Subject: Cordless heated eyelash curler

Hello,

Our salon customers want a heated eyelash curler for home use that clamps the upper lashes and is held like scissors, with a finger in each of two loops. It has to work in one hand, in front of a mirror, with no lead attached. We expect to sell 200,000 a year.

The lash lines we fit follow a curve of about 24 mm radius seen from above, rise in the middle as the lid does, and measure up to 25 mm straight across. The open gap must be at least 4 mm high. A light pull of 3 N at the loop should put at least 5 N on the lashes, with no more than 20 mm of finger travel. It must open by itself in any position. Some people grip hard, so 50 N on the loops must do no harm. The loops must take fingers 16 mm thick.

We want two heat levels, between 45 and 65 °C at the lashes and even within 10 °C along the lash line. If the control fails, something independent must cut the heat. A charge should last four sessions of five minutes and take no more than two hours from an ordinary USB-C lead. The user must be able to see when it is heating and when it is charging.

It goes in a make-up bag: at most 140 mm long, 45 mm wide and 85 mm deep with the handles open, and under 30 g. It lives in a bathroom, gets mascara on it and is wiped with a damp cloth. Nothing sharp may touch lid or cheek. The body should be our glossy pale pink.

Regards,
Product manager

## Design

**What the eye and the hand ask for**

The clamp has to follow a 24 mm curve, open at least 4 mm and close evenly over 25 mm. I set the gap at 4.5 mm and the stroke at 5.1 mm. The extra 0.6 mm takes up about 0.35 mm of play in the pins and sinks the jaw about a quarter of a millimetre into a soft pad. There are two load cases: a light squeeze of 3 N, which must still give 5 N on the lashes, and a hard grip of 50 N.

**The pad must rise straight**

The simplest clamp carries the pad on the lever itself. The lever's pivot belongs near the hand, about 42 mm below the lashes and 21 mm in front of them. A pad on that arm drifts 4 × 42 / 21 = 8 mm sideways while it rises 4 mm, and drags the lashes along. Raising the pivot to lash height cures this but puts the lever in front of the eye.

So the jaw is fixed to a frame, and a pod with the pad slides straight up between the frame's two posts. The jaw is a 2.8 mm band at 24 mm radius with its edges rounded to 0.7 mm. It lies nearest the lid and stays unheated.

**Three to one at the fingers**

The lever turns on a 2 mm pin. A short nose, 15 mm from pivot to drive pin, lifts the pod; the finger pulls about 45 mm from the pivot. A swing of 19.5° gives 2 × 15 × sin 9.75° = 5.1 mm of lift for 45 × 0.34 = 15 mm of finger travel.

A pull of 3 N gives 3 × 45 / 15 = 9 N at the drive pin. The return spring takes 1.7 N and friction takes more. A 13 mm nose would give more force, but it needs a 22.5° swing. The loops meet at about 23.5°, so almost nothing would be left for play and flex. I keep 15 mm.

That meeting of the loops protects the mechanism: beyond it, extra grip runs from loop to loop. I estimate that they meet at 6 N of pull, with at most 6 × 3 = 18 N at the pad and 23 MPa in the posts.

**Keeping the pod from cocking**

A central stem alone could guide the pod. It would have about 11 mm of guide in the yoke, and with 0.08 mm of play on each side the pad, 42 mm higher, would sway 0.16 / 11 × 42 = 0.6 mm. Instead each post carries a rail, 2 mm deep, that runs in a groove at the pod's edge with 0.08 mm of play on each face. More than 20 mm of groove stays engaged at both ends of travel.

The drive pin runs in a slot in the pod's stem, which absorbs the 0.2 mm sideways part of its arc. The slot slopes by 20°. Friction of 0.2 turns the push back by 11° as the clamp closes, which leaves 9°. Seen from the pin, the pad lies 8 to 15° off the vertical, so the push points at it.

The spring sits round a post on the stem: 0.3 mm stainless wire, five coils, 70,000 × 0.3⁴ / (8 × 4.5³ × 5) = 0.16 N/mm. It gives 0.16 × 5.5 = 0.9 N open. The whole curler weighs only 0.24 N, so the pod returns in any position. The stem's soles on the yoke's floor are the open stop.

**Power rides with the heat**

Putting the cell in a handle would need about 4 + 2 × 1.2 = 6.4 mm of thickness, and leads that flex at every squeeze. With cell, board and heater all in the pod, no wire crosses the sliding joint and the handles stay 4.4 mm thick.

Four sessions at full power need 0.91 W × 20 min = 0.30 Wh. A 3.7 V, 90 mAh cell holds 0.33 Wh and measures 4 × 15 × 20 mm.

**Heating a 3 mm strip**

A 15 ohm foil heater gives 3.7² / 15 = 0.91 W. It lies on a carrier of glass-filled nylon, which keeps its stiffness at fault temperatures where ABS begins to soften. A silicone pad covers it with a 1.2 mm skin.

The foil has an apron, 9.6 mm wide, folded down over a thermistor and a 72 °C bimetal cut-out, so both sensors touch the heater itself. The cut-out is wired in series with the heater and needs no working controller. The price is a hotter middle, because part of the track's heat goes into the apron there.

The pad is also the gasket of the pod's top. Lips and sills press 0.1 mm into it.

**Pieces and processes**

At 200,000 a year the plastic pieces are injection moulded. Frame, lever, caps, shell, cover, base and button are pink ABS, which takes a gloss from a polished mould. Moulding asks for even walls, so the yoke is an open horseshoe and the stem is cored out. It also asks for draft on ribs and bosses. The rails need close control.

The light ring is translucent polycarbonate, lit by a green LED for heating and a red one for charging. The pad is compression moulded, with its flash at the hidden foot. The board is 0.8 mm FR4 with all its components on one side; the controller and charging circuit aren't modelled.

Bought parts are the pins, screws, cell, heater, sensors, USB-C receptacle, switch, LEDs and tape. The spring is coiled from wire.

**Order of assembly**

1. Sensors, heater and pad go onto the carrier. The board is soldered and the cell taped to its back.
2. The base's stem drops into the yoke. Spring and flange screw go in from below. The fixed loop lies across the screw's axis, so the screw has a hexagon socket for a ball-end bit that can lean.
3. The lever's nose slides in with its drive pin. The pivot pin is shut in between two glued caps.
4. The shell lies face down and takes ring, button, board and hot pad, then the frame with the base, then the cover. Four screws close the pod.

**Check against the brief**

*Size and mass:* met. About 128 mm long, 39 mm wide, 76 mm deep with the lever open, and about 24 g.

*Lash line and gap:* met. The radius is 24 mm, jaw and pad rise 3.1 mm in the middle of a 25 mm lash line, the pad's top is about 27 mm across between its rounded corners, and the gap is 4.5 mm high all along. Measured square to the arch, it narrows to about 4 mm at the ends of a 25 mm lash line.

*Fingers:* met. Both loops pass about 19 mm, and travel is 15 mm.

*5 N from 3 N:* to be tested. I estimate about 6 N at usual friction, but 4.7 N, a miss, if guides and pin run dry and rough. The drive pin gets silicone grease.

*Opens by itself:* met by the spring force. The shell's gate faces a post and must be cut flush, or its stub can hold the pod. Each unit is checked for free sliding.

*50 N grip:* to be tested in normal use, where the loops meet. Missed with something hard jammed in the gap: the loops then can't meet, and I expect the posts to yield from 11 N. They stand beside the eye, so before release the lever needs an overload spring that holds firm at 3 N but lets the loops meet well below 11 N. Its room in the 4.4 mm lever must still be checked.

*Heat levels:* to be tested. The thermistor touches the heater, not the pad's surface, so both set points need calibrating on samples.

*Even within 10 °C:* missed. I expect the ends 12 to 24 °C below the middle. Before release the foil's track must be graded to heat more toward the ends, until samples keep within 10 °C.

*Independent cut-off:* met by the bimetal switch. Its trip point at the pad surface is to be tested, also at the ends, which a graded track may heat beyond the middle, where the switch sits.

*Four sessions:* to be tested. 0.33 Wh / 0.91 W = 22 minutes at full power, a thin margin for a cell that ages. It lasts longer once the controller throttles.

*Two-hour charge:* to be tested; estimated at 1.7 h. The USB-C mouth is standard and lies 0.2 mm under the wall.

*Signals and colour:* the colour is met by pink ABS from a polished mould. The signals aren't shown yet: the ring faces the mirror and has its green and red LEDs, but the circuit that lights them for heating and charging must be drawn before release.

*Edges:* to be tested on skin. The jaw is rounded to 0.7 mm, and the cover's outline to 0.4 mm. Left square, the rails and the screw wells would still turn sharp corners toward lid and cheek. So the rails are rounded to 0.3 mm on the side of the eye, and each well opens through a 4 mm mouth rounded to 0.4 mm. The jaw must also be free of flash.

*Make-up and wiping:* to be tested. The pad is sealed, but port, button and bottom seam are not, so the curler must not be rinsed.

The model still lacks the overload spring, the graded heater track, and the controller and charging circuit.

design.py (build123d, millimetres) builds the pieces and their assembly, and ends with product, the parts list, where each made piece names the folder of its shop programs. Its other words: bodies: what moves as one, the first standing still; joins: how the copies of a body hold; joints: a tree, each at 0 in the pose drawn; holds_by: the pair that keeps a setting, or hand, or load; stops: copies that meet at the end of a range; loops: pins that close a linkage; followers: pushed along until they touch; springs: their two ends; cables: drawn only; order: each copy with the way it comes from, and how far; show: about six seconds of the product at work; stands: false if it is held, hung or bolted down; along: threaded on before the wire is fixed; yearly: how many are made in a year; spec: the ratings, loads, sizes and flows of such a product; turn: leaves its place by turning.

FILE: design.py
"""Heated eyelash curler. x runs across the jaw, z up; d (= -y) is the distance forward of the posts."""
from math import atan2, cos, degrees, radians, sin, sqrt, tan

from build123d import *


PLAN = Plane((0, 0, 0), x_dir=(-1, 0, 0), z_dir=(0, 0, 1))  # across, d
SIDE = Plane((0, 0, 0), x_dir=(0, -1, 0), z_dir=(-1, 0, 0))  # d, z
FRONT = Plane.XZ  # x, z; its offset is d
UP, DOWN = (Align.CENTER, Align.MIN), (Align.CENTER, Align.MAX)
ABOVE, BELOW = (Align.CENTER, *UP), (Align.CENTER, *DOWN)
FAR = 80  # cutters run this far
DRAFT, RIB_DRAFT, PLAY, GAP = 1, 0.6, 0.2, 0.1

# Jaw and posts: a band round the eye's axis, arched in front view
EYE_D, JAW_R, JAW_T, ARCH_R = -17, 24, 2.8, 26.5
JAW_Z, POST_Z, EDGE_R, WINDOW_ANGLE, POST_ANGLE = 122.8, 73, 0.7, 39, 51.5
CROWN = [(0, 138), (POST_ANGLE, 123), (POST_ANGLE, 114)]  # poles of the top edge: angle, z
HEEL_Z, HEEL_R = 76.5, 12
RAIL_X, RAIL_D, RAIL_Z, RAIL_PLAY, RAIL_R = 14.7, (-0.7, 1.3), (85.5, 117), 0.08, 0.3  # a rail on each post

# Yoke
PIVOT_D, PIVOT_Z, EAR_R = 27.7, 76.3, 4
HUB_W, HUB_Z, HUB_D = 9.6, 68.4, 23.2
WING_OUT, WING_IN, WING_R = [(19.5, -1.1), (17.8, 11.1)], [(14.55, 0.6), (14, 9.8)], 5
CHEEK_D, CHEEK_R, CROTCH_D, ROOT_D = 20, 3, 16.2, 3.5
BELLY_R, BELLY_TILT, YOKE_EDGE_R = 36, 3, 0.6
NECK = [(69, 16.3, 13.6, 8.2), (66.5, 17.9, 10.4, 5.4), (63, 18.5, 8.4, 4.2)]  # z, middle d, length, width
NECK_LAP = 0.4  # the neck runs on into the yoke's belly
SLOT_W, WEB_D, SLOT_Z = 5.5, 7.6, (70.5, 69.4)  # the floor falls toward the front
DIMPLE_Z, DIMPLE = 66.6, 2.6
TOWER_D, TOWER_R, TOWER_HEEL_D, TOWER_HEEL_R = 3.5, 4.5, 6, 8
SEAT_Z = 79.7  # spring seat, which also guides the stem's post

# Handles, (d, z); the lever's about its pivot
HANDLE_T, HANDLE_R, TIP_R = 4.4, 1, 2
HANDLE = [[(22.9, 70), (23, 63), (23.5, 55), (24.5, 46), (26, 33), (25.7, 20), (20.2, 8), (11, -0.7)],
          [(11, -0.7), (4, 8), (0.5, 14), (-2, 22), (-0.5, 28), (4, 34), (8.5, 40), (12.3, 46), (14.2, 52),
           (14.3, 60), (13, 66), (8.5, 70)]]
HANDLE_EYE = [[(19, 43), (21.7, 38), (23.2, 29), (22.4, 22), (19.5, 16), (14, 10.7), (9.5, 8)],
              [(9.5, 8), (5.2, 12), (1.6, 20), (2.5, 26), (6.5, 32), (12, 38), (19, 43)]]
LEVER = [[(-3, 3.3), (1, 4.2), (6.3, 1.7), (15, -4.2), (25, -12), (34, -20), (41, -28.3), (44.5, -38),
          (44.8, -46), (43, -55)],
         [(43, -55), (38, -54), (31, -51.5), (24.5, -50.2), (19, -46.3), (15.5, -36.5), (15, -28), (14.7, -20),
          (12.7, -14.3), (9.3, -10.3), (4.3, -7), (-3, -4.2)]]
LEVER_EYE = [[(22.5, -18.8), (27.7, -20.3), (33, -24.3), (37.5, -30.3), (40, -38), (39.2, -44), (36.5, -48.7)],
             [(36.5, -48.7), (30, -48), (25, -46.2), (21.3, -42.3), (19.6, -34), (19.7, -25), (22.5, -18.8)]]
SCOOP_R, SCOOP_L, SCOOP_START, SCOOP_SLOPE = 5, 12, 3.5, 8  # the hollow from each loop's tip into its eye
CAP, CAP_H = 6.2, 1.2

# Linkage and return spring
SWING = 19.5  # takes up the pins' play and sinks the jaw a quarter of a millimetre into the pad
SLOT_SLOPE = 20  # the stem's slot aims the drive pin's push at the pad, so that the pod doesn't cock
NOSE_ARM, NOSE_R, NOSE_T, NOSE_ROOT = 15, 2.6, 2, 10.5
PIVOT_PIN, DRIVE_PIN, SPIGOT, SPIGOT_L = (2, 10), (2, 5), 4.2, 1.5
STEM_W, STEM_D, FOOT_D, FOOT_H, STEM_POST = 5, 13.5, 15.3, 6, 3.7
SPRING, WIRE, SPRING_L, SPRING_FREE, COILS = 4.8, 0.3, 8, 13.5, 5
SCREW, SCREW_L, HEAD, HEAD_H, PILOT, CLEAR, TIP_ROOM = 1.7, 8, 3.2, 1.4, 1.35, 2, 0.7
COLLAR, COLLAR_T = 5, 0.3  # the flange of the screw that seats the spring
HEX, HEX_DEEP = 1.5, 0.8  # its socket, as ISO 4762 M1.6, for a ball-end bit that leans past the fixed loop

# Pod; its heights count from the underside of the base
POD_Z, POD_W, WALL = 83.3, 31, 1.3
BASE_T, SEAM, SEAM_DEEP, SWEEP_D, SWEEP_R, BASE_D = 1.3, 0.35, 0.7, 10, 12, 2.7
# sloping sections: height at the posts, d and height at the front, radius of the face and of the corners
POD = [(16, 19.5, 16, 30, 5), (17.6, 19.1, 19.6, 30, 5), (19.2, 17.9, 23.2, 27, 5), (20.8, 15.7, 26.8, 24, 4.5),
       (22.4, 13.1, 30.2, 22.5, 3.6), (24, 10, 33, 21.4, 2.6)]
FACE_D = POD[0][1]
PORT_Z, BUTTON_Z, RING = 15.7, 13, (7.2, 9.9)
RING_W = 1  # the least wall in PC
RING_FLANGE, RING_D, PIPE, LED_Y = (9.4, 13), 17, 1.4, 4.7
BUTTON_FLANGE, BUTTON_PLAY, PLUNGER, IDLE, CLICK = (7, 7.7), 0.15, 2, 0.15, 0.2
PAD_Z, PAD_W, PAD_H, PAD_ANGLE, FLUTES, FLUTE_PITCH, FLUTE = 35, 3.2, 4, 37.5, 17, 4, 0.7
PAD_END_R, PAD_EDGE_R = 1.2, 0.5
LIP_Z, SILL_Z = 32.9, 27.5  # the lips run along the pad, the sills lie under its ends

# Inside the pod
SKIN, FOIL, BLADE_W, BLADE_ANGLE, APRON_W = 1.2, 0.2, 1.8, 35.5, 9.6
FLANGE_R, FLANGE_T, PAD_FOOT, PINCH = 26.6, 1.8, 0.9, 0.1  # lips and sills pinch the pad, which seals the pod's top
CUTOUT, CUTOUT_Z, LEAD_WAY = (4.4, 2.5, 0.8), 31.3, 2.4
BEAD, BEAD_Z, BEAD_ANGLE = 1, 30.4, -9.5
COVER_R, COVER_T, COVER_Z, COVER_ANGLE, COVER_EDGE_R, COVER_FLOOR = 20.1, 1.1, 2.9, 46, 0.4, 2.2
TONGUE_X, TONGUE_D = 13.5, 5.5
RIB, RIB_X, RIB_D, PEG, PEG_Z = 1, 7.4, 6.7, 1, (5.2, 24.4)
SCREW_X, SCREW_Z, TOP_SCREW_Z, TOP_BOSS_D = 11.1, 7.4, 23.3, 6
BOSS, WELL, WELL_FLOOR, LUG_W, LUG_T = 3.5, 5.4, 1.4, 4.8, 1.2
PROP_X, PROP_Z, PROP = 9.6, 16, 1.8
BOARD_D, BOARD_T, BOARD_X, BOARD_Z, BOARD_NOTCH = 9.8, 0.8, (-13.9, 13), (3.6, 26), (9, 21.2)
CELL, CELL_HEAD, CELL_Z, TAPE = (15, 20, 4), (12, 2, 2), 13.5, (12, 16, 0.8)
SOCKET, MOUTH, MOUTH_X = (8.94, 3.16, 6.8), (8.34, 2.56, 6.2), -15.1  # USB Type-C receptacle
SWITCH, SWITCH_H, KEY, LED = (4.2, 3.2, 1.8), 2.5, (3, 2.2), (1.6, 0.8, 0.6)
WIRE_PADS = {"cell": [(3, 24.7), (5.5, 24.7)], "heater": [(-1.5, 24.7), (0.7, 24.7)],
             "thermistor": [(-5.7, 24.7), (-3.7, 24.7)]}
WIRE_HOLE, LEAD = 0.7, 0.5

JAW_IN, JAW_OUT = JAW_R - JAW_T / 2, JAW_R + JAW_T / 2
NOSE = (-NOSE_ARM * cos(radians(SWING / 2)), -NOSE_ARM * sin(radians(SWING / 2)))
DRIVE_D, DRIVE_Z, STROKE = PIVOT_D + NOSE[0], PIVOT_Z + NOSE[1], -2 * NOSE[1]
FLOOR_Z, FLANGE_Z, FOIL_Z = BASE_T + SEAM, PAD_Z - PAD_H, PAD_Z - SKIN - FOIL
COVER_IN, PARTS_D = COVER_R + COVER_T, BOARD_D + BOARD_T
PORT_D, RIM_D, BLADE_IN = PARTS_D + SOCKET[1] / 2, RAIL_D[1] + RAIL_PLAY, JAW_R - BLADE_W / 2
BAY_W, LIP_T = 2 * TONGUE_X - RIB, LIP_Z - FLANGE_Z - PAD_FOOT + PINCH
SCREWS, TOP_SCREWS = [[(-SCREW_X, z), (SCREW_X, z)] for z in (SCREW_Z, TOP_SCREW_Z)]
# each pair of screws, and where the cover's wells and the shell's bosses end
SCREW_ROWS = [(SCREWS, BOARD_D - LUG_T, PARTS_D), (TOP_SCREWS, TOP_BOSS_D, TOP_BOSS_D)]
PEGS = [(RIB_X, z) for z in PEG_Z]
LEDS = [(0, BUTTON_Z + LED_Y), (0, BUTTON_Z - LED_Y)]


def at(x, d, z):
    return x, -d, z


def polar(r, angle):
    """(x, d) of a point round the eye's axis."""
    return r * sin(radians(angle)), EYE_D + r * cos(radians(angle))


def drop(x):
    """How far the arch lies under its crown."""
    return ARCH_R - sqrt(ARCH_R**2 - x**2)


def yoke_top(d):
    return PIVOT_Z + EAR_R / cos(radians(DRAFT)) + (PIVOT_D - d) * tan(radians(DRAFT))


def arch(top):
    """All that lies under an arch in front view."""
    with BuildPart() as p:
        with BuildSketch(FRONT), Locations((0, top - ARCH_R)):
            Circle(ARCH_R)
            Rectangle(2 * ARCH_R, FAR, align=DOWN)
        extrude(amount=FAR, both=True)
    return p.part


def band(r0, r1, angle, top, height=None):
    """An arched bar round the eye's axis; without a height it runs far down."""
    x, d = polar(FAR, angle)
    with BuildPart() as p:
        with BuildSketch(PLAN.offset(top + 1)):
            with Locations((0, EYE_D)):
                Circle(r1)
                Circle(r0, mode=Mode.SUBTRACT)
            Polygon((0, EYE_D), (x, d), (-x, d), align=None, mode=Mode.INTERSECT)
        extrude(amount=-FAR)
        add(arch(top), mode=Mode.INTERSECT)
        if height:
            add(arch(top - height), mode=Mode.SUBTRACT)
    return p.part


def across(*points):
    """A side profile, run through the whole width."""
    with BuildPart() as p:
        with BuildSketch(SIDE):
            Polygon(*points, align=None)
        extrude(amount=FAR, both=True)
    return p.part


def middle(width):
    """All that lies within a width about the middle plane."""
    with BuildPart() as p:
        Box(width, 4 * FAR, 4 * FAR)
    return p.part


def under_yoke_top():
    return across((-FAR, -FAR), (FAR, -FAR), (FAR, yoke_top(FAR)), (-FAR, yoke_top(-FAR)))


def finger_loop(outline, eye):
    """A leaf-shaped handle with rounded edges."""
    with BuildPart() as p:
        with BuildSketch(SIDE) as leaf:
            with BuildLine():
                for side in outline:
                    Spline(*side)
                Line(outline[1][-1], outline[0][0])
            make_face()
            fillet(leaf.vertices().sort_by(Axis.Y)[0], TIP_R)
            with BuildSketch(mode=Mode.SUBTRACT) as opening:
                with BuildLine():
                    for side in eye:
                        Spline(*side)
                make_face()
                fillet(opening.vertices(), TIP_R)
        extrude(amount=HANDLE_T / 2, both=True)
        fillet(p.edges().filter_by(GeomType.LINE, reverse=True), HANDLE_R)
        tip, far_end = Vector(at(0, *outline[0][-1])), Vector(at(0, *eye[0][0]))
        way = (Vector(at(0, *eye[0][-1])) - tip).normalized() + (far_end - tip).normalized()
        for side in (Vector(-1, 0, 0), Vector(1, 0, 0)):
            start = tip + way.normalized() * SCOOP_START + side * (HANDLE_T / 2 + SCOOP_R)
            with Locations(Plane(start, z_dir=way.normalized() - side * tan(radians(SCOOP_SLOPE)))):
                Cylinder(SCOOP_R, SCOOP_L, align=ABOVE, mode=Mode.SUBTRACT)
    return p.part


def heel():
    """What is rounded off under the outer edge of a post."""
    s, c = sin(radians(POST_ANGLE)), cos(radians(POST_ANGLE))
    with BuildPart() as p:
        with BuildSketch(Plane(at(*polar(JAW_R, POST_ANGLE), HEEL_Z), x_dir=(c, s, 0), z_dir=(s, -c, 0))) as corner:
            Polygon((GAP, 0), (GAP, HEEL_R), (HEEL_R, -HEEL_R / 2), (-HEEL_R, -HEEL_R / 2), align=None)
            fillet(corner.vertices().sort_by_distance((0, 0, 0))[0], HEEL_R)
        extrude(amount=HEEL_R, both=True)
    return p.part


def rail():
    """One post's rail, rounded where it faces the eye; its outer side is sunk in the post."""
    with BuildPart() as p:
        with Locations(at(RAIL_X, RAIL_D[1], RAIL_Z[0])):
            Box(POD_W / 2 + 1.5 * PLAY - RAIL_X, RAIL_D[1] - RAIL_D[0], RAIL_Z[1] - RAIL_Z[0], align=Align.MIN)
        fillet([e for e in p.faces().sort_by(Axis.Y)[-1].edges() if e.center().X < POD_W / 2], RAIL_R)
    return p.part


def bow():
    """Jaw and posts. Their outer edge is square to the band, so it fans out from the eye's axis."""
    crown = [(-angle, z) for angle, z in CROWN[:0:-1]] + CROWN
    with BuildPart() as p:
        for reach in (JAW_R / 3, JAW_OUT + 1):
            poles = [(reach * tan(radians(angle)), z) for angle, z in crown]
            with BuildSketch(FRONT.offset(EYE_D + reach)):
                with BuildLine():
                    Bezier(*poles)
                    Polyline(poles[-1], (poles[-1][0], POST_Z), (poles[0][0], POST_Z), poles[0])
                make_face()
        loft(ruled=True)
        add(band(JAW_IN, JAW_OUT, POST_ANGLE + 5, JAW_Z + ARCH_R), mode=Mode.INTERSECT)
        with BuildPart(mode=Mode.SUBTRACT) as window:
            add(band(JAW_IN - 1, JAW_OUT + 1, WINDOW_ANGLE, JAW_Z))
            fillet(window.edges().filter_by(GeomType.ELLIPSE), 1)
        flanks = p.faces().sort_by(SortBy.AREA)[-2:]
        fillet([e for e in flanks.edges() if e.center().Z > POD_Z], EDGE_R)
        with BuildSketch(PLAN.offset(RAIL_Z[0])), Locations((0, RAIL_D[1])):  # room for the rails and the pod's way
            Rectangle(2 * RAIL_X + 1, FAR)
            Rectangle(POD_W + PLAY + GAP, FAR, align=UP)
        extrude(amount=RAIL_Z[1] - RAIL_Z[0], mode=Mode.SUBTRACT)
        add([rail(), rail().mirror(Plane.YZ)])
    return p.part


def yoke():
    """A horseshoe from post to post, with the spring tower behind its middle and the ears before it."""
    half, back = HUB_W / 2, TOWER_D - TOWER_R
    corners = [((TOWER_R, back), TOWER_R - PLAY), ((half, CROTCH_D), 1), (WING_IN[1], WING_R), (WING_IN[0], 0),
               (WING_OUT[0], 0), (WING_OUT[1], WING_R), ((half, CHEEK_D), CHEEK_R), ((half, FAR), 0)]
    with BuildPart() as p:
        with BuildSketch(PLAN.offset(HUB_Z - 2)) as plan:
            Polygon((0, back), *[c for c, _ in corners], (0, FAR), align=None)
            for corner, radius in corners:
                if radius:
                    fillet(plan.vertices().sort_by_distance((*corner, 0))[0], radius)
            mirror(about=Plane.YZ)
        extrude(amount=FAR)
        with BuildSketch(SIDE) as side:
            with BuildLine():
                top = Vector(PIVOT_D, PIVOT_Z) + Vector(0, EAR_R).rotate(Axis.Z, -DRAFT)
                chin, throat = (PIVOT_D, PIVOT_Z - EAR_R), (HUB_D, PIVOT_Z - EAR_R)
                root = (ROOT_D, yoke_top(ROOT_D))
                Polyline(top, root, (EYE_D, root[1] + ROOT_D - EYE_D), (EYE_D, 0), (HUB_D, 0), throat, chin)
                ThreePointArc(chin, (PIVOT_D + EAR_R, PIVOT_Z), top)
            make_face()
            fillet(side.vertices().sort_by_distance((*throat, 0))[0], TIP_R)
            fillet(side.vertices().sort_by_distance((*root, 0))[0], WING_R)
        extrude(amount=FAR, both=True, mode=Mode.INTERSECT)
        with Locations(Pos(at(0, CHEEK_D, HUB_Z)) * Rot(90 + BELLY_TILT, 0, 0) * Pos(0, BELLY_R)):
            Cylinder(BELLY_R, FAR, mode=Mode.INTERSECT)
        belly = [e for e in p.faces().sort_by(Axis.Z)[0].edges() if e.center().Y < -1]
        fillet(belly + p.edges().filter_by(GeomType.CIRCLE).group_by(Axis.Y)[0], YOKE_EDGE_R)
        with BuildSketch(PLAN * Pos(0, 0, yoke_top(0)) * Rot(-DRAFT, 0, 0)), Locations((0, back - 1)):  # flat between the posts
            half = WING_IN[0][0] + GAP
            Polygon((-half, 0), (half, 0), (half + PLAY, WEB_D), (-half - PLAY, WEB_D), align=None)
        extrude(amount=FAR, mode=Mode.SUBTRACT)
    return p.part


def notch():
    """A plan that is round about the tower's axis and flares toward the front."""
    half, flare = SLOT_W / 2, FAR * tan(radians(RIB_DRAFT))
    with BuildSketch() as s:
        Polygon((-half, -half), (half, -half), (half + flare, FAR), (-half - flare, FAR), align=None)
        fillet(s.vertices().group_by(Axis.Y)[0], half - PLAY)
    return s.sketch


def slot_floor():
    """All that lies under the floor of the yoke's slot."""
    return across((0, 0), (FAR, 0), (FAR, SLOT_Z[1]), (HUB_D + 1, SLOT_Z[1]), (0, SLOT_Z[0]))


def stem_slot():
    """The room for spring, stem and lever, open to the front."""
    with BuildPart() as p:
        extrude(PLAN * Pos(0, TOWER_D) * notch(), POD_Z)
        add(across((0, SEAT_Z), (WEB_D, SEAT_Z), (WEB_D, JAW_Z), (0, JAW_Z)), mode=Mode.SUBTRACT)  # spring seat
        add(slot_floor(), mode=Mode.SUBTRACT)
    return p.part


def seat_hole():
    with BuildPart() as p, Locations(at(0, TOWER_D, SEAT_Z)):
        Cylinder(STEM_POST / 2 + RAIL_PLAY, FAR, align=ABOVE)
    return p.part


def tower_mouth():
    """The tower is rounded off below, and open there for the spring and its screw."""
    with BuildPart() as p:
        with BuildSketch(SIDE), Locations((TOWER_HEEL_D, NECK[0][0] + TOWER_HEEL_R)):
            Rectangle(HUB_W, HUB_W, align=Align.MAX)
            Circle(TOWER_HEEL_R, mode=Mode.SUBTRACT)
        extrude(amount=HUB_W / 2, both=True)
        extrude(PLAN * Pos(0, TOWER_D, SLOT_Z[0] + 1) * Rot(0, 0, 180) * notch(), -TOWER_R)
    return p.part


def make_frame():
    with BuildPart() as p:
        for z, d, length, width in NECK:
            with BuildSketch(PLAN.offset(z)), Locations((0, d)):
                RectangleRounded(width, length, 1.5)
        loft()
        extrude(p.faces().sort_by(Axis.Z)[-1], NECK_LAP)
        add([yoke(), bow(), finger_loop(HANDLE, HANDLE_EYE)])
        add([heel(), heel().mirror(Plane.YZ), stem_slot(), seat_hole(), tower_mouth()], mode=Mode.SUBTRACT)
        with Locations(SIDE * Pos(PIVOT_D, PIVOT_Z)):
            Cylinder(SPIGOT / 2, FAR, mode=Mode.SUBTRACT)
        with Locations(FRONT * Pos(0, DIMPLE_Z, HUB_D)):
            Cylinder(DIMPLE / 2, 2 * EDGE_R, mode=Mode.SUBTRACT)
    return p.part


def make_lever():
    with BuildPart() as p:
        with BuildSketch(SIDE):  # nose
            with BuildLine():
                top, low = (NOSE[0], NOSE[1] + NOSE_R), (NOSE[0], NOSE[1] - NOSE_R)
                Polyline(low, LEVER[1][-1], LEVER[0][0], top)
                ThreePointArc(top, (NOSE[0] - NOSE_R, NOSE[1]), low)
            make_face()
        extrude(amount=HANDLE_T / 2, both=True)
        with Locations(*[at(side * (NOSE_T + FAR) / 2, -NOSE_ROOT - FAR / 2, 0) for side in (-1, 1)]):
            Box(FAR, FAR, FAR, mode=Mode.SUBTRACT)
        add(finger_loop(LEVER, LEVER_EYE))
        with Locations(SIDE):
            Cylinder(EAR_R - 1.2, SLOT_W + PLAY)  # thrust faces
            Cylinder((PIVOT_PIN[0] + PLAY) / 2, FAR, mode=Mode.SUBTRACT)
        with Locations(SIDE * Pos(*NOSE)):  # the ISO 2338 pin turns freely; the yoke's walls keep it in
            Cylinder((DRIVE_PIN[0] + GAP) / 2, FAR, mode=Mode.SUBTRACT)
    return p.part


def make_cap():
    with BuildPart() as p:
        Cylinder(CAP / 2, CAP_H, align=ABOVE)
        fillet(p.edges().sort_by(Axis.Z)[-1], EDGE_R)
        Cylinder((SPIGOT - GAP) / 2, SPIGOT_L, align=BELOW)  # a bush for the ISO 2338 pin; it ends short, to trap glue
        with Locations((0, 0, (PIVOT_PIN[1] + PLAY - HUB_W) / 2)):
            Cylinder((PIVOT_PIN[0] + GAP) / 2, FAR, align=BELOW, mode=Mode.SUBTRACT)
    return p.part


def pod_plan(row, inset):
    """One section of the pod, so far inside its skin."""
    z0, d, z, face_r, corner_r = row
    with BuildSketch() as s:
        Trapezoid(POD_W - 2 * inset, FAR, 90 - DRAFT, align=UP)
        with Locations((0, Vector(d, z - z0).length - face_r)):
            Circle(face_r - inset, mode=Mode.INTERSECT)
        fillet(s.vertices().group_by(Axis.Y)[-1], corner_r - inset)
    return s.sketch


def pod_plane(row):
    z0, d, z = row[:3]
    return PLAN * Pos(0, 0, z0) * Rot(degrees(atan2(z - z0, d)), 0, 0)


def pod_body(inset=0, wall=None):
    """The pod's form: upright to the shoulder, then leaning back to the pad."""
    plans = [pod_plan(row, inset) - pod_plan(row, wall) if wall else pod_plan(row, inset) for row in POD]
    with BuildPart() as p:
        for plan, row in zip(plans, POD):
            with BuildSketch(pod_plane(row)):
                add(plan)
        loft()
        with BuildSketch(PLAN):
            add(plans[0])
        extrude(amount=POD[0][0])
    return p.part

def under_pod(lift):
    """All that lies under the pod's bottom line, raised by lift; the line sweeps up toward the posts."""
    with BuildPart() as p:
        with BuildSketch(SIDE):
            with Locations((0, SWEEP_R)):
                Rectangle(2 * FAR, FAR, align=DOWN)
            with Locations((SWEEP_D, SWEEP_R)):
                Circle(SWEEP_R - lift, mode=Mode.SUBTRACT)
                Rectangle(2 * FAR, 2 * (SWEEP_R - lift), RIB_DRAFT, (Align.MIN, Align.CENTER), Mode.SUBTRACT)
        extrude(amount=FAR, both=True)
    return p.part


def pad_room():
    """The mouth over the sills, and the slot under the lip for the pad's foot and the carrier's flange."""
    with BuildPart() as p:
        with Locations(at(0, EYE_D, SILL_Z)):
            Cylinder(JAW_R + PAD_W / 2 - PINCH, FAR, align=ABOVE)
        add(arch(FLANGE_Z - FLANGE_T / 2), mode=Mode.SUBTRACT)
        add(band(COVER_R, FLANGE_R + GAP, COVER_ANGLE, LIP_Z - LIP_T, FLANGE_T + PAD_FOOT - PINCH) & middle(BAY_W))
    return p.part

def port(inner):
    """The opening for the USB-C socket, from x = inner outward."""
    with BuildPart() as p:
        with BuildSketch(SIDE.offset(inner)), Locations((PORT_D, PORT_Z)):
            SlotOverall(SOCKET[0] + 2 * PLAY, SOCKET[1] + 2 * PLAY, rotation=90)
        extrude(amount=FAR)
    return p.part


def make_shell():
    between_walls = middle(POD_W - 2 * RIB)
    with BuildPart() as p:
        for places, _, d in SCREW_ROWS:  # bosses
            with BuildSketch(FRONT.offset(d)), Locations(*places):
                Circle(BOSS / 2)
            extrude(amount=FACE_D, taper=-DRAFT)
        ribs = [(RIB_D, BOARD_Z[1] + PLAY, LIP_Z), (PARTS_D, PEG_Z[1] - PEG, BOARD_Z[1] + RIB),
                (PARTS_D, PEG_Z[0] - PEG, PEG_Z[0] + PEG)]
        for d, low, high in ribs:  # ribs for carrier and board
            with BuildSketch(FRONT.offset(d)), Locations((-RIB_X, low), (RIB_X, low)):
                Rectangle(RIB + GAP, high - low, align=UP)
            extrude(amount=FACE_D, taper=-RIB_DRAFT)
        add(band(JAW_R, FLANGE_R + WALL, COVER_ANGLE, LIP_Z, LIP_T) & between_walls)  # root of the lip
        add(pod_body(WALL / 2), mode=Mode.INTERSECT)
        add(pod_body(wall=WALL))
        with BuildPart():  # the wall rises to the lip and the sills
            with BuildSketch(pod_plane(POD[-1])):
                add(pod_plan(POD[-1], 0) - pod_plan(POD[-1], WALL))
            extrude(amount=2 * PAD_H, dir=(0, 0, 1))
            add(arch(LIP_Z), mode=Mode.INTERSECT)
        add(band(JAW_R, FLANGE_R, COVER_ANGLE, LIP_Z, LIP_T) & between_walls)  # lip
        split(bisect_by=FRONT.offset(RIM_D))  # the rim lies on the cover and runs before the rails
        add([under_pod(FLOOR_Z), pad_room(), port(TONGUE_X - 1)], mode=Mode.SUBTRACT)
        with BuildSketch(FRONT.offset(RING_D)), Locations((0, BUTTON_Z)):
            Ellipse((RING[0] + PLAY) / 2, (RING[1] + PLAY) / 2)
        extrude(amount=FAR, mode=Mode.SUBTRACT)
        with Locations(FRONT.offset(PARTS_D)), Locations(*PEGS):  # pegs that place the board
            Cone(PEG / 2 - GAP / 2, PEG / 2, BOARD_T + PLAY, align=BELOW)
        for places, well_d, d in SCREW_ROWS:  # pilot holes with a lead-in
            with Locations(FRONT.offset(d)), Locations(*places):
                deep = well_d - WELL_FLOOR + SCREW_L + TIP_ROOM - d
                lean = deep / 2 * tan(radians(RIB_DRAFT))
                Cone(PILOT / 2 + lean, PILOT / 2 - lean, deep, align=ABOVE, mode=Mode.SUBTRACT)
                Cone(CLEAR / 2, 0, CLEAR / 2, align=ABOVE, mode=Mode.SUBTRACT)
    return p.part


def make_cover():
    root, low = -2, COVER_Z + PLAY
    with BuildPart() as p:
        for x, d in ((TONGUE_X, TONGUE_D), (RAIL_X - 2 * PLAY, RIM_D)):  # tongues inside the shell, lands under its rim
            with BuildSketch(FRONT.offset(d)), Locations((-x, low), (x, low)):
                Rectangle(RIB, SILL_Z - low, align=UP)
            extrude(amount=root - d, taper=-RIB_DRAFT)
        with BuildSketch(FRONT.offset(BASE_D - PLAY)):  # room for the base
            Rectangle(FAR, 2 * (SCREW_Z - WELL / 2 + PLAY))
        extrude(amount=FAR, mode=Mode.SUBTRACT)
        with BuildSketch(FRONT.offset(BASE_D - PLAY)), Locations((0, COVER_Z + GAP)):  # floor
            Rectangle(2 * TONGUE_X, COVER_FLOOR, align=UP)
        extrude(amount=root - BASE_D, taper=-RIB_DRAFT)
        for places, d, _ in SCREW_ROWS:  # screw wells
            with BuildSketch(FRONT.offset(d)), Locations(*places):
                Circle(WELL / 2)
            extrude(amount=root - d, taper=-RIB_DRAFT)
        with BuildSketch(FRONT.offset(BOARD_D)), Locations((-PROP_X, PROP_Z), (PROP_X, PROP_Z)):  # props for the board
            Circle(PROP / 2)
        extrude(amount=-BOARD_D, taper=-DRAFT)
        with BuildPart():  # two ribs under the carrier; the leads pass between them
            with BuildSketch(FRONT.offset(RIB_D - PLAY)), Locations((-RIB_X, BOARD_Z[1]), (RIB_X, BOARD_Z[1])):
                Rectangle(RIB, PAD_H, align=UP)
            extrude(amount=-RIB_D, taper=-DRAFT)
            add(arch(FLANGE_Z - FLANGE_T), mode=Mode.INTERSECT)
        with Locations(at(0, EYE_D, 0)):
            Cylinder(COVER_IN - PLAY, FAR, mode=Mode.SUBTRACT)
        with BuildPart() as wall:
            add(band(COVER_R, JAW_R - PAD_W / 2 + PINCH, COVER_ANGLE, LIP_Z))
            split(bisect_by=Plane.XY.offset(COVER_Z))
            with Locations(FRONT), Locations(*SCREWS, *TOP_SCREWS):  # mouths of the screw wells, a little wider than these
                Cylinder(HEAD / 2 + 2 * PLAY, FAR, mode=Mode.SUBTRACT)
            fillet(wall.faces().sort_by(SortBy.AREA)[-2].edges(), COVER_EDGE_R)  # these edges meet lid and cheek
            add(middle(POD_W), mode=Mode.INTERSECT)
            add(band(COVER_IN, JAW_OUT, COVER_ANGLE, LIP_Z - LIP_T) & middle(BAY_W + GAP), mode=Mode.SUBTRACT)  # leaves the lip
        with BuildSketch(PLAN), Locations((0, RAIL_D[0] - RAIL_PLAY)):  # grooves for the rails
            Rectangle(FAR, FAR, align=UP)
            Rectangle(2 * (RAIL_X - RAIL_PLAY), FAR, align=UP, mode=Mode.SUBTRACT)
        extrude(amount=FAR, mode=Mode.SUBTRACT)
        for places, d, _ in SCREW_ROWS:
            with BuildSketch(FRONT.offset(d - WELL_FLOOR)), Locations(*places):
                Circle(HEAD / 2 + PLAY)
            extrude(amount=root - d, taper=-RIB_DRAFT, mode=Mode.SUBTRACT)
            with Locations(FRONT), Locations(*places):
                Cylinder(CLEAR / 2, FAR, mode=Mode.SUBTRACT)
    return p.part


def foot_room():
    """What the legs leave free over their feet."""
    z = DRIVE_Z - POD_Z + FOOT_H
    return across((STEM_D, z), (STEM_D + FAR / 4, z - 2), (STEM_D + FAR / 4, FAR), (STEM_D, FAR)) & middle(2 * STEM_W)


def drive_slot():
    with BuildPart() as p:
        with BuildSketch(SIDE.offset(STEM_W)):
            with Locations(Pos(DRIVE_D, DRIVE_Z - POD_Z) * Rot(0, 0, SLOT_SLOPE) * Pos(FOOT_H / 2 - 3 * PLAY)):
                SlotCenterToCenter(FOOT_H, DRIVE_PIN[0] + PLAY)
        extrude(amount=-FAR)
    return p.part


def make_base():
    shoulder = yoke_top(0) + PLAY - POD_Z
    sole, tip = SLOT_Z[1] - POD_Z, SEAT_Z - SPRING_L - POD_Z
    with BuildPart() as p:
        with BuildSketch(PLAN.offset(1)), Locations((0, WEB_D + PLAY)):  # legs
            Rectangle(STEM_W, FOOT_D - WEB_D, align=UP)
        extrude(amount=sole - 1, taper=RIB_DRAFT)
        with BuildSketch(PLAN.offset(shoulder - 2 * PLAY)), Locations((0, DRIVE_D - NOSE_R - 4 * PLAY)):
            Rectangle(NOSE_T + PLAY, FOOT_D, align=UP)
        extrude(amount=sole, taper=-RIB_DRAFT, mode=Mode.SUBTRACT)
        add([foot_room(), drive_slot()], mode=Mode.SUBTRACT)
        add(Pos(0, 0, -POD_Z) * slot_floor(), mode=Mode.SUBTRACT)  # the soles are the open stop
        with BuildSketch(PLAN.offset(shoulder)):
            SlotCenterPoint((0, (TOWER_D + SWEEP_D) / 2), (0, TOWER_D), STEM_W - PLAY)
        extrude(amount=COVER_Z - 2 * PLAY - shoulder, taper=-RIB_DRAFT)
        with BuildSketch(PLAN.offset(shoulder)), Locations((0, TOWER_D)):  # spring post
            Circle(STEM_POST / 2)
        extrude(amount=tip - shoulder, taper=RIB_DRAFT)
        with Locations(at(0, TOWER_D, tip)):
            Cylinder(PILOT / 2, SCREW_L + TIP_ROOM, align=ABOVE, mode=Mode.SUBTRACT)
        add(under_pod(FLOOR_Z), mode=Mode.INTERSECT)
        for inset, top in ((0, BASE_T), (SEAM_DEEP, FLOOR_Z)):  # plate, with a step for the shell
            with BuildPart():
                with BuildSketch(PLAN.offset(-1)):
                    add(pod_plan(POD[0], inset))
                    Rectangle(FAR, 2 * BASE_D, mode=Mode.SUBTRACT)
                    with Locations((0, EYE_D)):
                        Circle(COVER_IN + PLAY + GAP, mode=Mode.SUBTRACT)
                extrude(amount=SWEEP_R)
                add(under_pod(top), mode=Mode.INTERSECT)
                add(under_pod(0), mode=Mode.SUBTRACT)
        with BuildSketch(PLAN.offset(shoulder + WALL)):  # the stem is cored out
            SlotCenterPoint((0, WEB_D + 1.5), (0, STEM_D - STEM_W / 2), STEM_W - 2 * WALL)
        extrude(amount=SCREW_Z, taper=-DRAFT, mode=Mode.SUBTRACT)
        with BuildSketch(PLAN.offset(1)), Locations(*[(x, BOARD_D - LUG_T / 2) for x, _ in SCREWS]):  # lugs
            Rectangle(LUG_W, LUG_T + GAP)
        extrude(amount=SCREW_Z + LUG_W / 2 - 1, taper=RIB_DRAFT)
        with Locations(FRONT), Locations(*SCREWS):
            Cylinder(CLEAR / 2, FAR, mode=Mode.SUBTRACT)
    return p.part


def blade(top, height):
    return band(BLADE_IN, BLADE_IN + BLADE_W, BLADE_ANGLE, top, height)


def flange(top, height):
    """A bar that fills the pod's top from wall to wall."""
    return band(COVER_IN + GAP, FLANGE_R, COVER_ANGLE, top, height) & middle(BAY_W - PLAY - GAP)


def make_heater():
    """A strip on the blade. Its track runs on through an apron, which is folded down over both sensors."""
    with BuildPart() as p:
        add(blade(FOIL_Z + FOIL, FOIL))
        add(band(BLADE_IN - FOIL, BLADE_IN, BLADE_ANGLE, FOIL_Z + FOIL, PAD_H) & middle(APRON_W))
    return p.part


def make_pad():
    with BuildPart() as p:
        add(band(JAW_R - PAD_W / 2, JAW_R + PAD_W / 2, PAD_ANGLE, PAD_Z))
        fillet(p.faces().sort_by(Axis.Z)[-1].edges().sort_by(SortBy.LENGTH)[:2], PAD_END_R)
        fillet([e for e in p.faces().sort_by(SortBy.AREA)[-2:].edges() if e.bounding_box().max.Z > 0], PAD_EDGE_R)
        add(arch(FLANGE_Z), mode=Mode.SUBTRACT)
        split(bisect_by=Plane.XY.offset(SILL_Z - PINCH))
        with BuildPart(mode=Mode.SUBTRACT):  # the flutes end over the lip, which seals on a plain wall
            with Locations(*[at(*polar(JAW_R + PAD_W / 2 + PLAY, (k - FLUTES // 2) * FLUTE_PITCH), 0) for k in range(FLUTES)]):
                Cylinder(FLUTE / 2 + GAP / 2, FAR)
            add(arch(LIP_Z + GAP), mode=Mode.SUBTRACT)
        with BuildPart() as feet:  # one under each lip
            add(flange(FLANGE_Z + PAD_FOOT, PAD_FOOT))
            fillet(feet.faces().sort_by(Axis.Z)[-1].edges().sort_by(SortBy.LENGTH)[-2:], 3 * PINCH)
        add([blade(FOIL_Z, PAD_H), make_heater()], mode=Mode.SUBTRACT)
    return p.part


def make_carrier():
    """The blade's top is an unbroken bed for the heater; the sensors sit in pockets in its eye side."""
    with BuildPart() as p:
        add(blade(FOIL_Z, FOIL_Z - FLANGE_Z))
        split(bisect_by=Plane.XY.offset(SILL_Z + GAP / 2))
        add(flange(FLANGE_Z, FLANGE_T))
        add(band(COVER_R, BLADE_IN, BLADE_ANGLE, PAD_Z) & middle(APRON_W + 2 * PLAY), mode=Mode.SUBTRACT)
        with BuildSketch(FRONT.offset(EYE_D + BLADE_IN + CUTOUT[2])), Locations((0, CUTOUT_Z)):
            Rectangle(CUTOUT[0] + PLAY, CUTOUT[1] + GAP)
            Rectangle(LEAD_WAY, PAD_H, align=DOWN)
        extrude(amount=-PAD_W, mode=Mode.SUBTRACT)
        with BuildSketch(PLAN.offset(BEAD_Z + 2 * BEAD)):
            x, d = polar(BLADE_IN + BEAD / 2, -BEAD_ANGLE)
            SlotCenterPoint((x, d - BEAD), (x, d - GAP / 2), BEAD + GAP)
        extrude(amount=-PAD_H, mode=Mode.SUBTRACT)
    return p.part


def face_curve(inset):
    """The pod's face, as seen from the back of the light ring."""
    return (FRONT.location * Pos(0, BUTTON_Z, RING_D)).inverse() * pod_body(inset)


def make_ring():
    with BuildPart() as p:
        for (w, h), inset in ((RING_FLANGE, WALL), (RING, 0)):
            with BuildSketch():
                Ellipse(w / 2, h / 2)
                Ellipse(RING[0] / 2 - RING_W, RING[1] / 2 - RING_W, mode=Mode.SUBTRACT)
            extrude(amount=FACE_D)
            add(face_curve(inset), mode=Mode.INTERSECT)
        with BuildSketch(), Locations((0, -LED_Y), (0, LED_Y)):  # light pipes
            Circle(PIPE / 2)
        extrude(amount=PARTS_D + LED[2] + 2 * PLAY - RING_D, taper=DRAFT)
    return p.part


def make_button():
    with BuildPart() as p:
        with BuildSketch():
            Ellipse(RING[0] / 2 - RING_W - BUTTON_PLAY, RING[1] / 2 - RING_W - BUTTON_PLAY)
        extrude(amount=FACE_D)
        add(face_curve(0), mode=Mode.INTERSECT)
        with BuildSketch():  # flange and plunger
            Ellipse(BUTTON_FLANGE[0] / 2, BUTTON_FLANGE[1] / 2)
        extrude(amount=-RIB)
        with BuildSketch():
            Circle(PLUNGER / 2)
        extrude(amount=PARTS_D + SWITCH_H + IDLE - RING_D, taper=DRAFT)
    return p.part


def board_outline():
    """Its top corners are notched for the upper bosses."""
    (x0, x1), (y0, y1), (x, y) = BOARD_X, BOARD_Z, BOARD_NOTCH
    notch = [(x + 1, y), (x, y + 1), (x, y1)]
    return [(x0, y0), (x1, y0), (x1, y), *notch, *[(-u, v) for u, v in notch[::-1]], (x0, y)]


def make_board():
    with BuildPart() as p:
        with BuildSketch():
            Polygon(*board_outline(), align=None)
            with Locations(*SCREWS):
                Circle(CLEAR / 2, mode=Mode.SUBTRACT)
            with Locations(*PEGS):
                Circle((PEG + PLAY) / 2, mode=Mode.SUBTRACT)
            with Locations(*sum(WIRE_PADS.values(), [])):
                Circle(WIRE_HOLE / 2, mode=Mode.SUBTRACT)
        extrude(amount=BOARD_T)
    return p.part


def make_socket():  # its four legs through the board are left off
    """USB Type-C receptacle; the origin is the middle of its mouth."""
    with BuildPart() as p:
        for (w, h, deep), mode in ((SOCKET, Mode.ADD), (MOUTH, Mode.SUBTRACT)):
            with BuildSketch(Plane.YZ):
                SlotOverall(w, h)
            extrude(amount=deep, mode=mode)
        with BuildSketch(Plane.YZ.offset(MOUTH[2])):  # tongue
            Rectangle(6.69, 0.7)
        extrude(amount=-4.45)
    return p.part


def make_block(size):
    with BuildPart() as p:
        Box(*size, align=ABOVE)
    return p.part


def make_cell():
    with BuildPart() as p:
        Box(*CELL, align=BELOW)
        fillet(p.edges().filter_by(Axis.Y), 1)
        with Locations((0, (CELL[1] + CELL_HEAD[1]) / 2, -CELL[2])):  # protection circuit
            Box(*CELL_HEAD, align=ABOVE)
    return p.part


def make_pin(size, length):
    with BuildPart() as p:
        Cylinder(size / 2, length, align=ABOVE)
        chamfer(p.edges().filter_by(GeomType.CIRCLE), size / 10)
    return p.part


def make_spring():
    with BuildPart() as p:
        Cylinder(SPRING / 2, SPRING_L, align=ABOVE)
        Hole(SPRING / 2 - WIRE)
    return p.part


def make_key():
    with BuildPart() as p:
        with BuildSketch():
            SlotOverall(*KEY)
        extrude(amount=SWITCH[2] + CLICK - SWITCH_H)
    return p.part


def make_screw(flanged=False):
    with BuildPart() as p:
        Cylinder(HEAD / 2, HEAD_H, align=ABOVE)
        fillet(p.edges().sort_by(Axis.Z)[-1], 0.5)
        Cylinder(SCREW / 2, SCREW_L, align=BELOW)
        chamfer(p.edges().sort_by(Axis.Z)[0], 0.7)
        if flanged:
            Cylinder(COLLAR / 2, COLLAR_T, align=ABOVE)
            with BuildSketch(Plane.XY.offset(HEAD_H)):
                RegularPolygon(HEX / 2, 6, major_radius=False)
            extrude(amount=-HEX_DEEP, mode=Mode.SUBTRACT)
    return p.part


SQUEEZE = Pos(at(0, PIVOT_D, PIVOT_Z))
IN_POD = Pos(0, 0, POD_Z)
SPRING_FOOT = at(0, TOWER_D, SEAT_Z - SPRING_L)
BEAD_X, BEAD_D = polar(BLADE_IN + BEAD / 2, BEAD_ANGLE)


def facing(x, z, d):
    """A place in the pod whose z points forward."""
    return IN_POD * FRONT.location * Pos(x, z, d)


def lead(colour, *stations):
    """A wire in the pod, through (place, heading)."""
    return {"d": LEAD, "finish": f"{colour} plastic", "through": [["pod", (x, y, POD_Z + z), way] for (x, y, z), way in stations]}


def from_board(name, k):
    """Where a wire leaves the back of the board."""
    x, z = WIRE_PADS[name][k]
    return at(x, BOARD_D, z), (0, 1, 0)


if __name__ == "__main__":
    cap, screw, led = make_cap(), make_screw(), make_block(LED)
    assembly = Compound(children=[
        Location() * make_frame(),  # Frame-1
        SQUEEZE * make_lever(),  # Lever-1
        SQUEEZE * Pos(-PIVOT_PIN[1] / 2, 0) * Rot(0, 90, 0) * make_pin(*PIVOT_PIN),  # Pivot pin-1
        *[SQUEEZE * Rot(0, turn, 0) * Pos(0, 0, HUB_W / 2) * cap for turn in (-90, 90)],  # Pivot cap
        Pos(at(-DRIVE_PIN[1] / 2, DRIVE_D, DRIVE_Z)) * Rot(0, 90, 0) * make_pin(*DRIVE_PIN),  # Drive pin-1
        IN_POD * make_base(),  # Base-1
        IN_POD * make_shell(),  # Shell-1
        IN_POD * make_cover(),  # Cover-1
        IN_POD * make_carrier(),  # Carrier-1
        IN_POD * make_heater(),  # Heater-1
        IN_POD * Pos(at(BEAD_X, BEAD_D, BEAD_Z)) * make_pin(BEAD, 2 * BEAD),  # Thermistor-1
        facing(0, CUTOUT_Z, EYE_D + BLADE_IN) * make_block(CUTOUT),  # Cut-out-1
        IN_POD * make_pad(),  # Pad-1
        facing(0, BUTTON_Z, RING_D) * make_ring(),  # Light ring-1
        facing(0, BUTTON_Z, RING_D) * make_button(),  # Button-1
        facing(0, 0, BOARD_D) * make_board(),  # Board-1
        facing(MOUTH_X, PORT_Z, PORT_D) * make_socket(),  # USB socket-1
        facing(0, BUTTON_Z, PARTS_D) * make_block(SWITCH),  # Switch-1
        facing(0, BUTTON_Z, PARTS_D + SWITCH_H) * make_key(),  # Switch key-1
        facing(*LEDS[0], PARTS_D) * led,  # Green LED-1
        facing(*LEDS[1], PARTS_D) * led,  # Red LED-1
        facing(0, CELL_Z, BOARD_D - TAPE[2]) * make_block(TAPE),  # Tape-1
        facing(0, CELL_Z, BOARD_D - TAPE[2]) * make_cell(),  # Cell-1
        *[facing(x, z, d - WELL_FLOOR) * Rot(180, 0, 0) * screw for places, d, _ in SCREW_ROWS for x, z in places],  # Screw
        Pos(SPRING_FOOT) * make_spring(),  # Spring-1
        Pos(SPRING_FOOT) * Rot(180, 0, 0) * make_screw(flanged=True),  # Flange screw-1
    ])

PINK = "#f7c9c9 plastic"
FROM_EYE, FROM_FRONT, FROM_TOP, FROM_BELOW = [0, 1, 0], [0, -1, 0], [0, 0, 1], [0, 0, -1]
RISE, SINK = (0, 0, 1), (0, 0, -1)
SLOT_WAY = Vector(at(0, cos(radians(SLOT_SLOPE)), sin(radians(SLOT_SLOPE))))
LOOP_Z = BOARD_Z[1] + 0.6  # the leads turn here, between cell and carrier
CELL_ENDS = [at(x, BOARD_D - TAPE[2] - CELL[2] + CELL_HEAD[2] / 2, CELL_Z + CELL[1] / 2 + CELL_HEAD[1]) for x, _ in WIRE_PADS["cell"]]
HEATER_ENDS = [at(side * APRON_W / 4, EYE_D + BLADE_IN - FOIL, FOIL_Z + FOIL - PAD_H) for side in (-1, 1)]
BEAD_ENDS = [at(BEAD_X + side * LEAD / 2, BEAD_D, BEAD_Z) for side in (-1, 1)]
CUTOUT_ENDS = [at(side * LEAD_WAY / 4, EYE_D + BLADE_IN + CUTOUT[2] / 2, CUTOUT_Z - CUTOUT[1] / 2) for side in (-1, 1)]
SWITCH_NAME = "tact switch 4.2 x 3.2 x 2.5, 3.5 N"
product = {
    "name": "Heated eyelash curler",
    "yearly": 200000,

    "pieces": {
        "Frame": {"folder": "frame", "material": "ABS", "finish": PINK},
        "Lever": {"folder": "lever", "material": "ABS", "finish": PINK},
        "Pivot cap": {"folder": "cap", "material": "ABS", "finish": PINK},
        "Base": {"folder": "base", "material": "ABS", "finish": PINK},
        "Shell": {"folder": "shell", "material": "ABS", "finish": PINK},
        "Cover": {"folder": "cover", "material": "ABS", "finish": PINK},
        "Button": {"folder": "button", "material": "ABS", "finish": PINK},
        "Light ring": {"folder": "ring", "material": "PC", "finish": "#b39ba3 translucent plastic"},
        "Carrier": {"folder": "carrier", "material": "PA6-GF30", "finish": "black plastic"},
        "Pad": {"folder": "pad", "material": "silicone", "finish": "black rubber"},
        "Board": {"folder": "board", "material": "FR4", "finish": "green plastic"},
        "Spring": {"folder": "spring", "material": "stainless steel 304", "finish": "stainless steel"},
        "Pivot pin": {"bought": "ISO2338 2x10", "material": "stainless steel 303", "finish": "stainless steel"},
        "Drive pin": {"bought": "ISO2338 2x5", "material": "stainless steel 303", "finish": "stainless steel"},
        "Heater": {"bought": "polyimide foil heater 3.7 V 0.9 W, 15 ohm, self-adhesive", "finish": "#b8731a plastic", "grams": 0.05},
        "Thermistor": {"bought": "NTC thermistor 10k, 1 mm bead", "finish": "black plastic", "grams": 0.004},
        "Cut-out": {"bought": "miniature bimetal thermal cut-out 72 C, 4.4 x 2.5 x 0.8, with leads", "finish": "black plastic", "grams": 0.025},
        "USB socket": {"bought": "USB-C receptacle 6 pin, 5 V 3 A", "finish": "blackened steel", "grams": 0.5},
        "Switch": {"bought": SWITCH_NAME, "finish": "stainless steel", "grams": 0.08},
        "Switch key": {"bought": SWITCH_NAME, "finish": "black plastic", "grams": 0.01},
        "Green LED": {"bought": "LED 0603 green 2 mA", "finish": "green plastic", "grams": 0.002},
        "Red LED": {"bought": "LED 0603 red 2 mA", "finish": "red plastic", "grams": 0.002},
        "Tape": {"bought": "double-sided foam tape 12 x 16 x 0.8", "material": "foam", "finish": "white plastic"},
        "Cell": {"bought": "lithium polymer cell 401520, 3.7 V 90 mAh 5C, with protection circuit", "finish": "aluminium", "grams": 2.4},
        "Screw": {"bought": f"TAPPING {SCREW}x{SCREW_L}"},
        "Flange screw": {"bought": "thread-forming screw 1.7 x 8 with 5 mm washer head and 1.5 mm hexagon socket",
                         "finish": "zinc steel", "grams": 0.24,
                         "threads": [{"male": True, "d": SCREW, "pitch": -0.7, "from": [0, 0, 0], "to": [0, 0, -SCREW_L]}]},
    },
    "bodies": {
        "frame": ["Frame-1", "Pivot pin-1", "Pivot cap-1", "Pivot cap-2", "Spring-1"],
        "lever": ["Lever-1", "Drive pin-1"],
        "pod": ["Base-1", "Shell-1", "Cover-1", "Carrier-1", "Heater-1", "Thermistor-1", "Pad-1", "Light ring-1",
                "Board-1", "USB socket-1", "Switch-1", "Green LED-1", "Red LED-1", "Tape-1", "Cell-1",
                "Cut-out-1", "Screw-1", "Screw-2", "Screw-3", "Screw-4", "Flange screw-1"],
        "button": ["Button-1"],
        "key": ["Switch key-1"],
    },
    "joins": [
        *[[f"Pivot cap-{k}", "Frame-1", "glue"] for k in (1, 2)],  # the two caps shut the pivot pin in
        *[[part, "Board-1", "solder"] for part in ("USB socket-1", "Switch-1", "Green LED-1", "Red LED-1")],
        ["Light ring-1", "Shell-1", "glue"], ["Heater-1", "Carrier-1", "glue"],
        *[[sensor, part, "glue"] for sensor in ("Thermistor-1", "Cut-out-1") for part in ("Carrier-1", "Heater-1")],
        ["Tape-1", "Board-1", "glue"], ["Cell-1", "Tape-1", "glue"],
    ],
    "joints": [
        # under a hard squeeze, play and flex let the lever go 4 degrees further, until the loops meet
        {"name": "squeeze", "type": "hinge", "on": "frame", "moves": "lever", "at": at(0, PIVOT_D, PIVOT_Z),
         "axis": [1, 0, 0], "range": [0, SWING], "holds_by": "hand"},
        {"name": "lift", "type": "slide", "on": "frame", "moves": "pod", "at": at(0, TOWER_D, POD_Z),
         "axis": [0, 0, 1], "range": [0, STROKE]},
        # the switch's own dome returns the button
        {"name": "press", "type": "slide", "on": "pod", "moves": "button", "at": at(0, RING_D, POD_Z + BUTTON_Z),
         "axis": [0, 1, 0], "range": [0, IDLE + CLICK]},
        {"name": "click", "type": "slide", "on": "pod", "moves": "key", "at": at(0, PARTS_D + SWITCH_H, POD_Z + BUTTON_Z),
         "axis": [0, 1, 0], "range": [0, CLICK]},
    ],
    "loops": [{"between": ["pod", "lever"], "type": "slot", "at": at(0, DRIVE_D, DRIVE_Z), "axis": [1, 0, 0], "along": SLOT_WAY}],
    "followers": [{"joint": "click", "between": ["Switch key-1", "Button-1"], "toward": -1}],
    "stops": [{"joint": "squeeze", "at": 0, "between": ["Base-1", "Frame-1"]},
              {"joint": "squeeze", "at": SWING, "between": ["Pad-1", "Frame-1"]},
              {"joint": "press", "at": 0, "between": ["Button-1", "Light ring-1"]},
              {"joint": "click", "at": CLICK, "between": ["Switch key-1", "Switch-1"]}],
    "springs": [{"copy": "Spring-1", "from": ["pod", SPRING_FOOT], "to": ["frame", at(0, TOWER_D, SEAT_Z)]}],
    "cables": [
        *[lead(colour, from_board("cell", k), (at(CELL_ENDS[k][0], BOARD_D - 2, LOOP_Z), (0, 1, 1)), (CELL_ENDS[k], SINK))
          for k, colour in enumerate(("red", "black"))],
        *[lead("white", from_board("thermistor", k), (BEAD_ENDS[k], RISE)) for k in (0, 1)],
        lead("red", from_board("heater", 0), (HEATER_ENDS[0], RISE)),
        lead("red", (HEATER_ENDS[1], SINK), (at(LEAD_WAY / 2 + LEAD / 2, EYE_D + BLADE_IN, LOOP_Z + 1), (-1, 0, 0)), (CUTOUT_ENDS[1], RISE)),
        lead("black", from_board("heater", 1), (CUTOUT_ENDS[0], RISE)),
    ],
    "order": [
        {"group": "hot pad", "steps": [
            {"put": ["Carrier-1"]},
            {"put": ["Thermistor-1", "Cut-out-1"], "from": FROM_EYE, "travel": 12},
            {"put": ["Heater-1"], "from": FROM_TOP, "travel": 10},
            {"put": ["Pad-1"], "from": FROM_TOP, "travel": 12}]},
        {"group": "circuit", "steps": [
            {"put": ["Board-1"]},
            {"put": ["USB socket-1", "Green LED-1", "Red LED-1"], "from": FROM_FRONT, "travel": 10},
            {"put": ["Switch-1", "Switch key-1"], "from": FROM_FRONT, "travel": 10},
            {"put": ["Tape-1"], "from": FROM_EYE, "travel": 10},
            {"put": ["Cell-1"], "from": FROM_EYE, "travel": 10}]},
        {"group": "handle", "steps": [{"put": ["Lever-1"]}, {"put": ["Drive pin-1"], "from": [1, 0, 0], "travel": 10}]},
        {"group": "tongs", "steps": [
            {"put": ["Frame-1"]},
            {"put": ["Base-1"], "path": [[0, 0, 12], [0, -40, 0]]},
            *[{"put": [part], "from": FROM_BELOW, "travel": 15} for part in ("Spring-1", "Flange screw-1")],
            {"put": ["@handle"], "path": [SLOT_WAY * 5, [0, -25, 0]]},
            {"put": ["Pivot cap-1"], "from": [-1, 0, 0], "travel": 20},
            {"put": ["Pivot pin-1"], "from": [1, 0, 0], "travel": 30},
            {"put": ["Pivot cap-2"], "from": [1, 0, 0], "travel": 20}]},
        {"put": ["Shell-1"]},  # it lies face down in a nest until the screws are in
        {"put": ["Light ring-1"], "from": FROM_EYE, "travel": 25},
        {"put": ["Button-1"], "from": FROM_EYE, "travel": 25},
        # circuit and hot pad go in already joined by their leads
        {"put": ["@circuit"], "path": [[WALL - GAP, 0, 0], [0, 25, 0]],  # socket first, then swung down onto the pegs
         "turn": {"at": at(BOARD_X[0] - WALL / 2, BOARD_D, POD_Z), "axis": [0, 0, 1], "angle": 14}},
        {"put": ["@hot pad"], "from": FROM_EYE, "travel": 20},
        {"put": ["@tongs"], "from": FROM_EYE, "travel": 80},
        {"put": ["Cover-1"], "from": FROM_EYE, "travel": 20},
        {"put": [f"Screw-{k}" for k in (1, 2, 3, 4)], "from": FROM_EYE, "travel": 25},
    ],
    "show": [
        {"move": {"press": IDLE + CLICK}, "seconds": 0.5},
        {"light": True, "seconds": 0.5},
        {"move": {"press": 0}, "seconds": 0.4},
        {"move": {"squeeze": SWING}, "seconds": 1.4},
        {"move": {"squeeze": 0}, "seconds": 1},
        {"move": {"squeeze": SWING}, "seconds": 1.4},
        {"move": {"squeeze": 0}, "seconds": 1},
    ],
    "stands": False,
    "spec": {"volts": 3.7, "watts": 0.9, "hot": {"Heater-1": 65}, "size": [39, 75, 127],
             "work": [{"drive": "squeeze", "by": "finger", "out": "lift", "travel": round(STROKE, 1), "newtons": 8}],
             "loads": [{"joint": "squeeze", "newtons": 50}]},
}
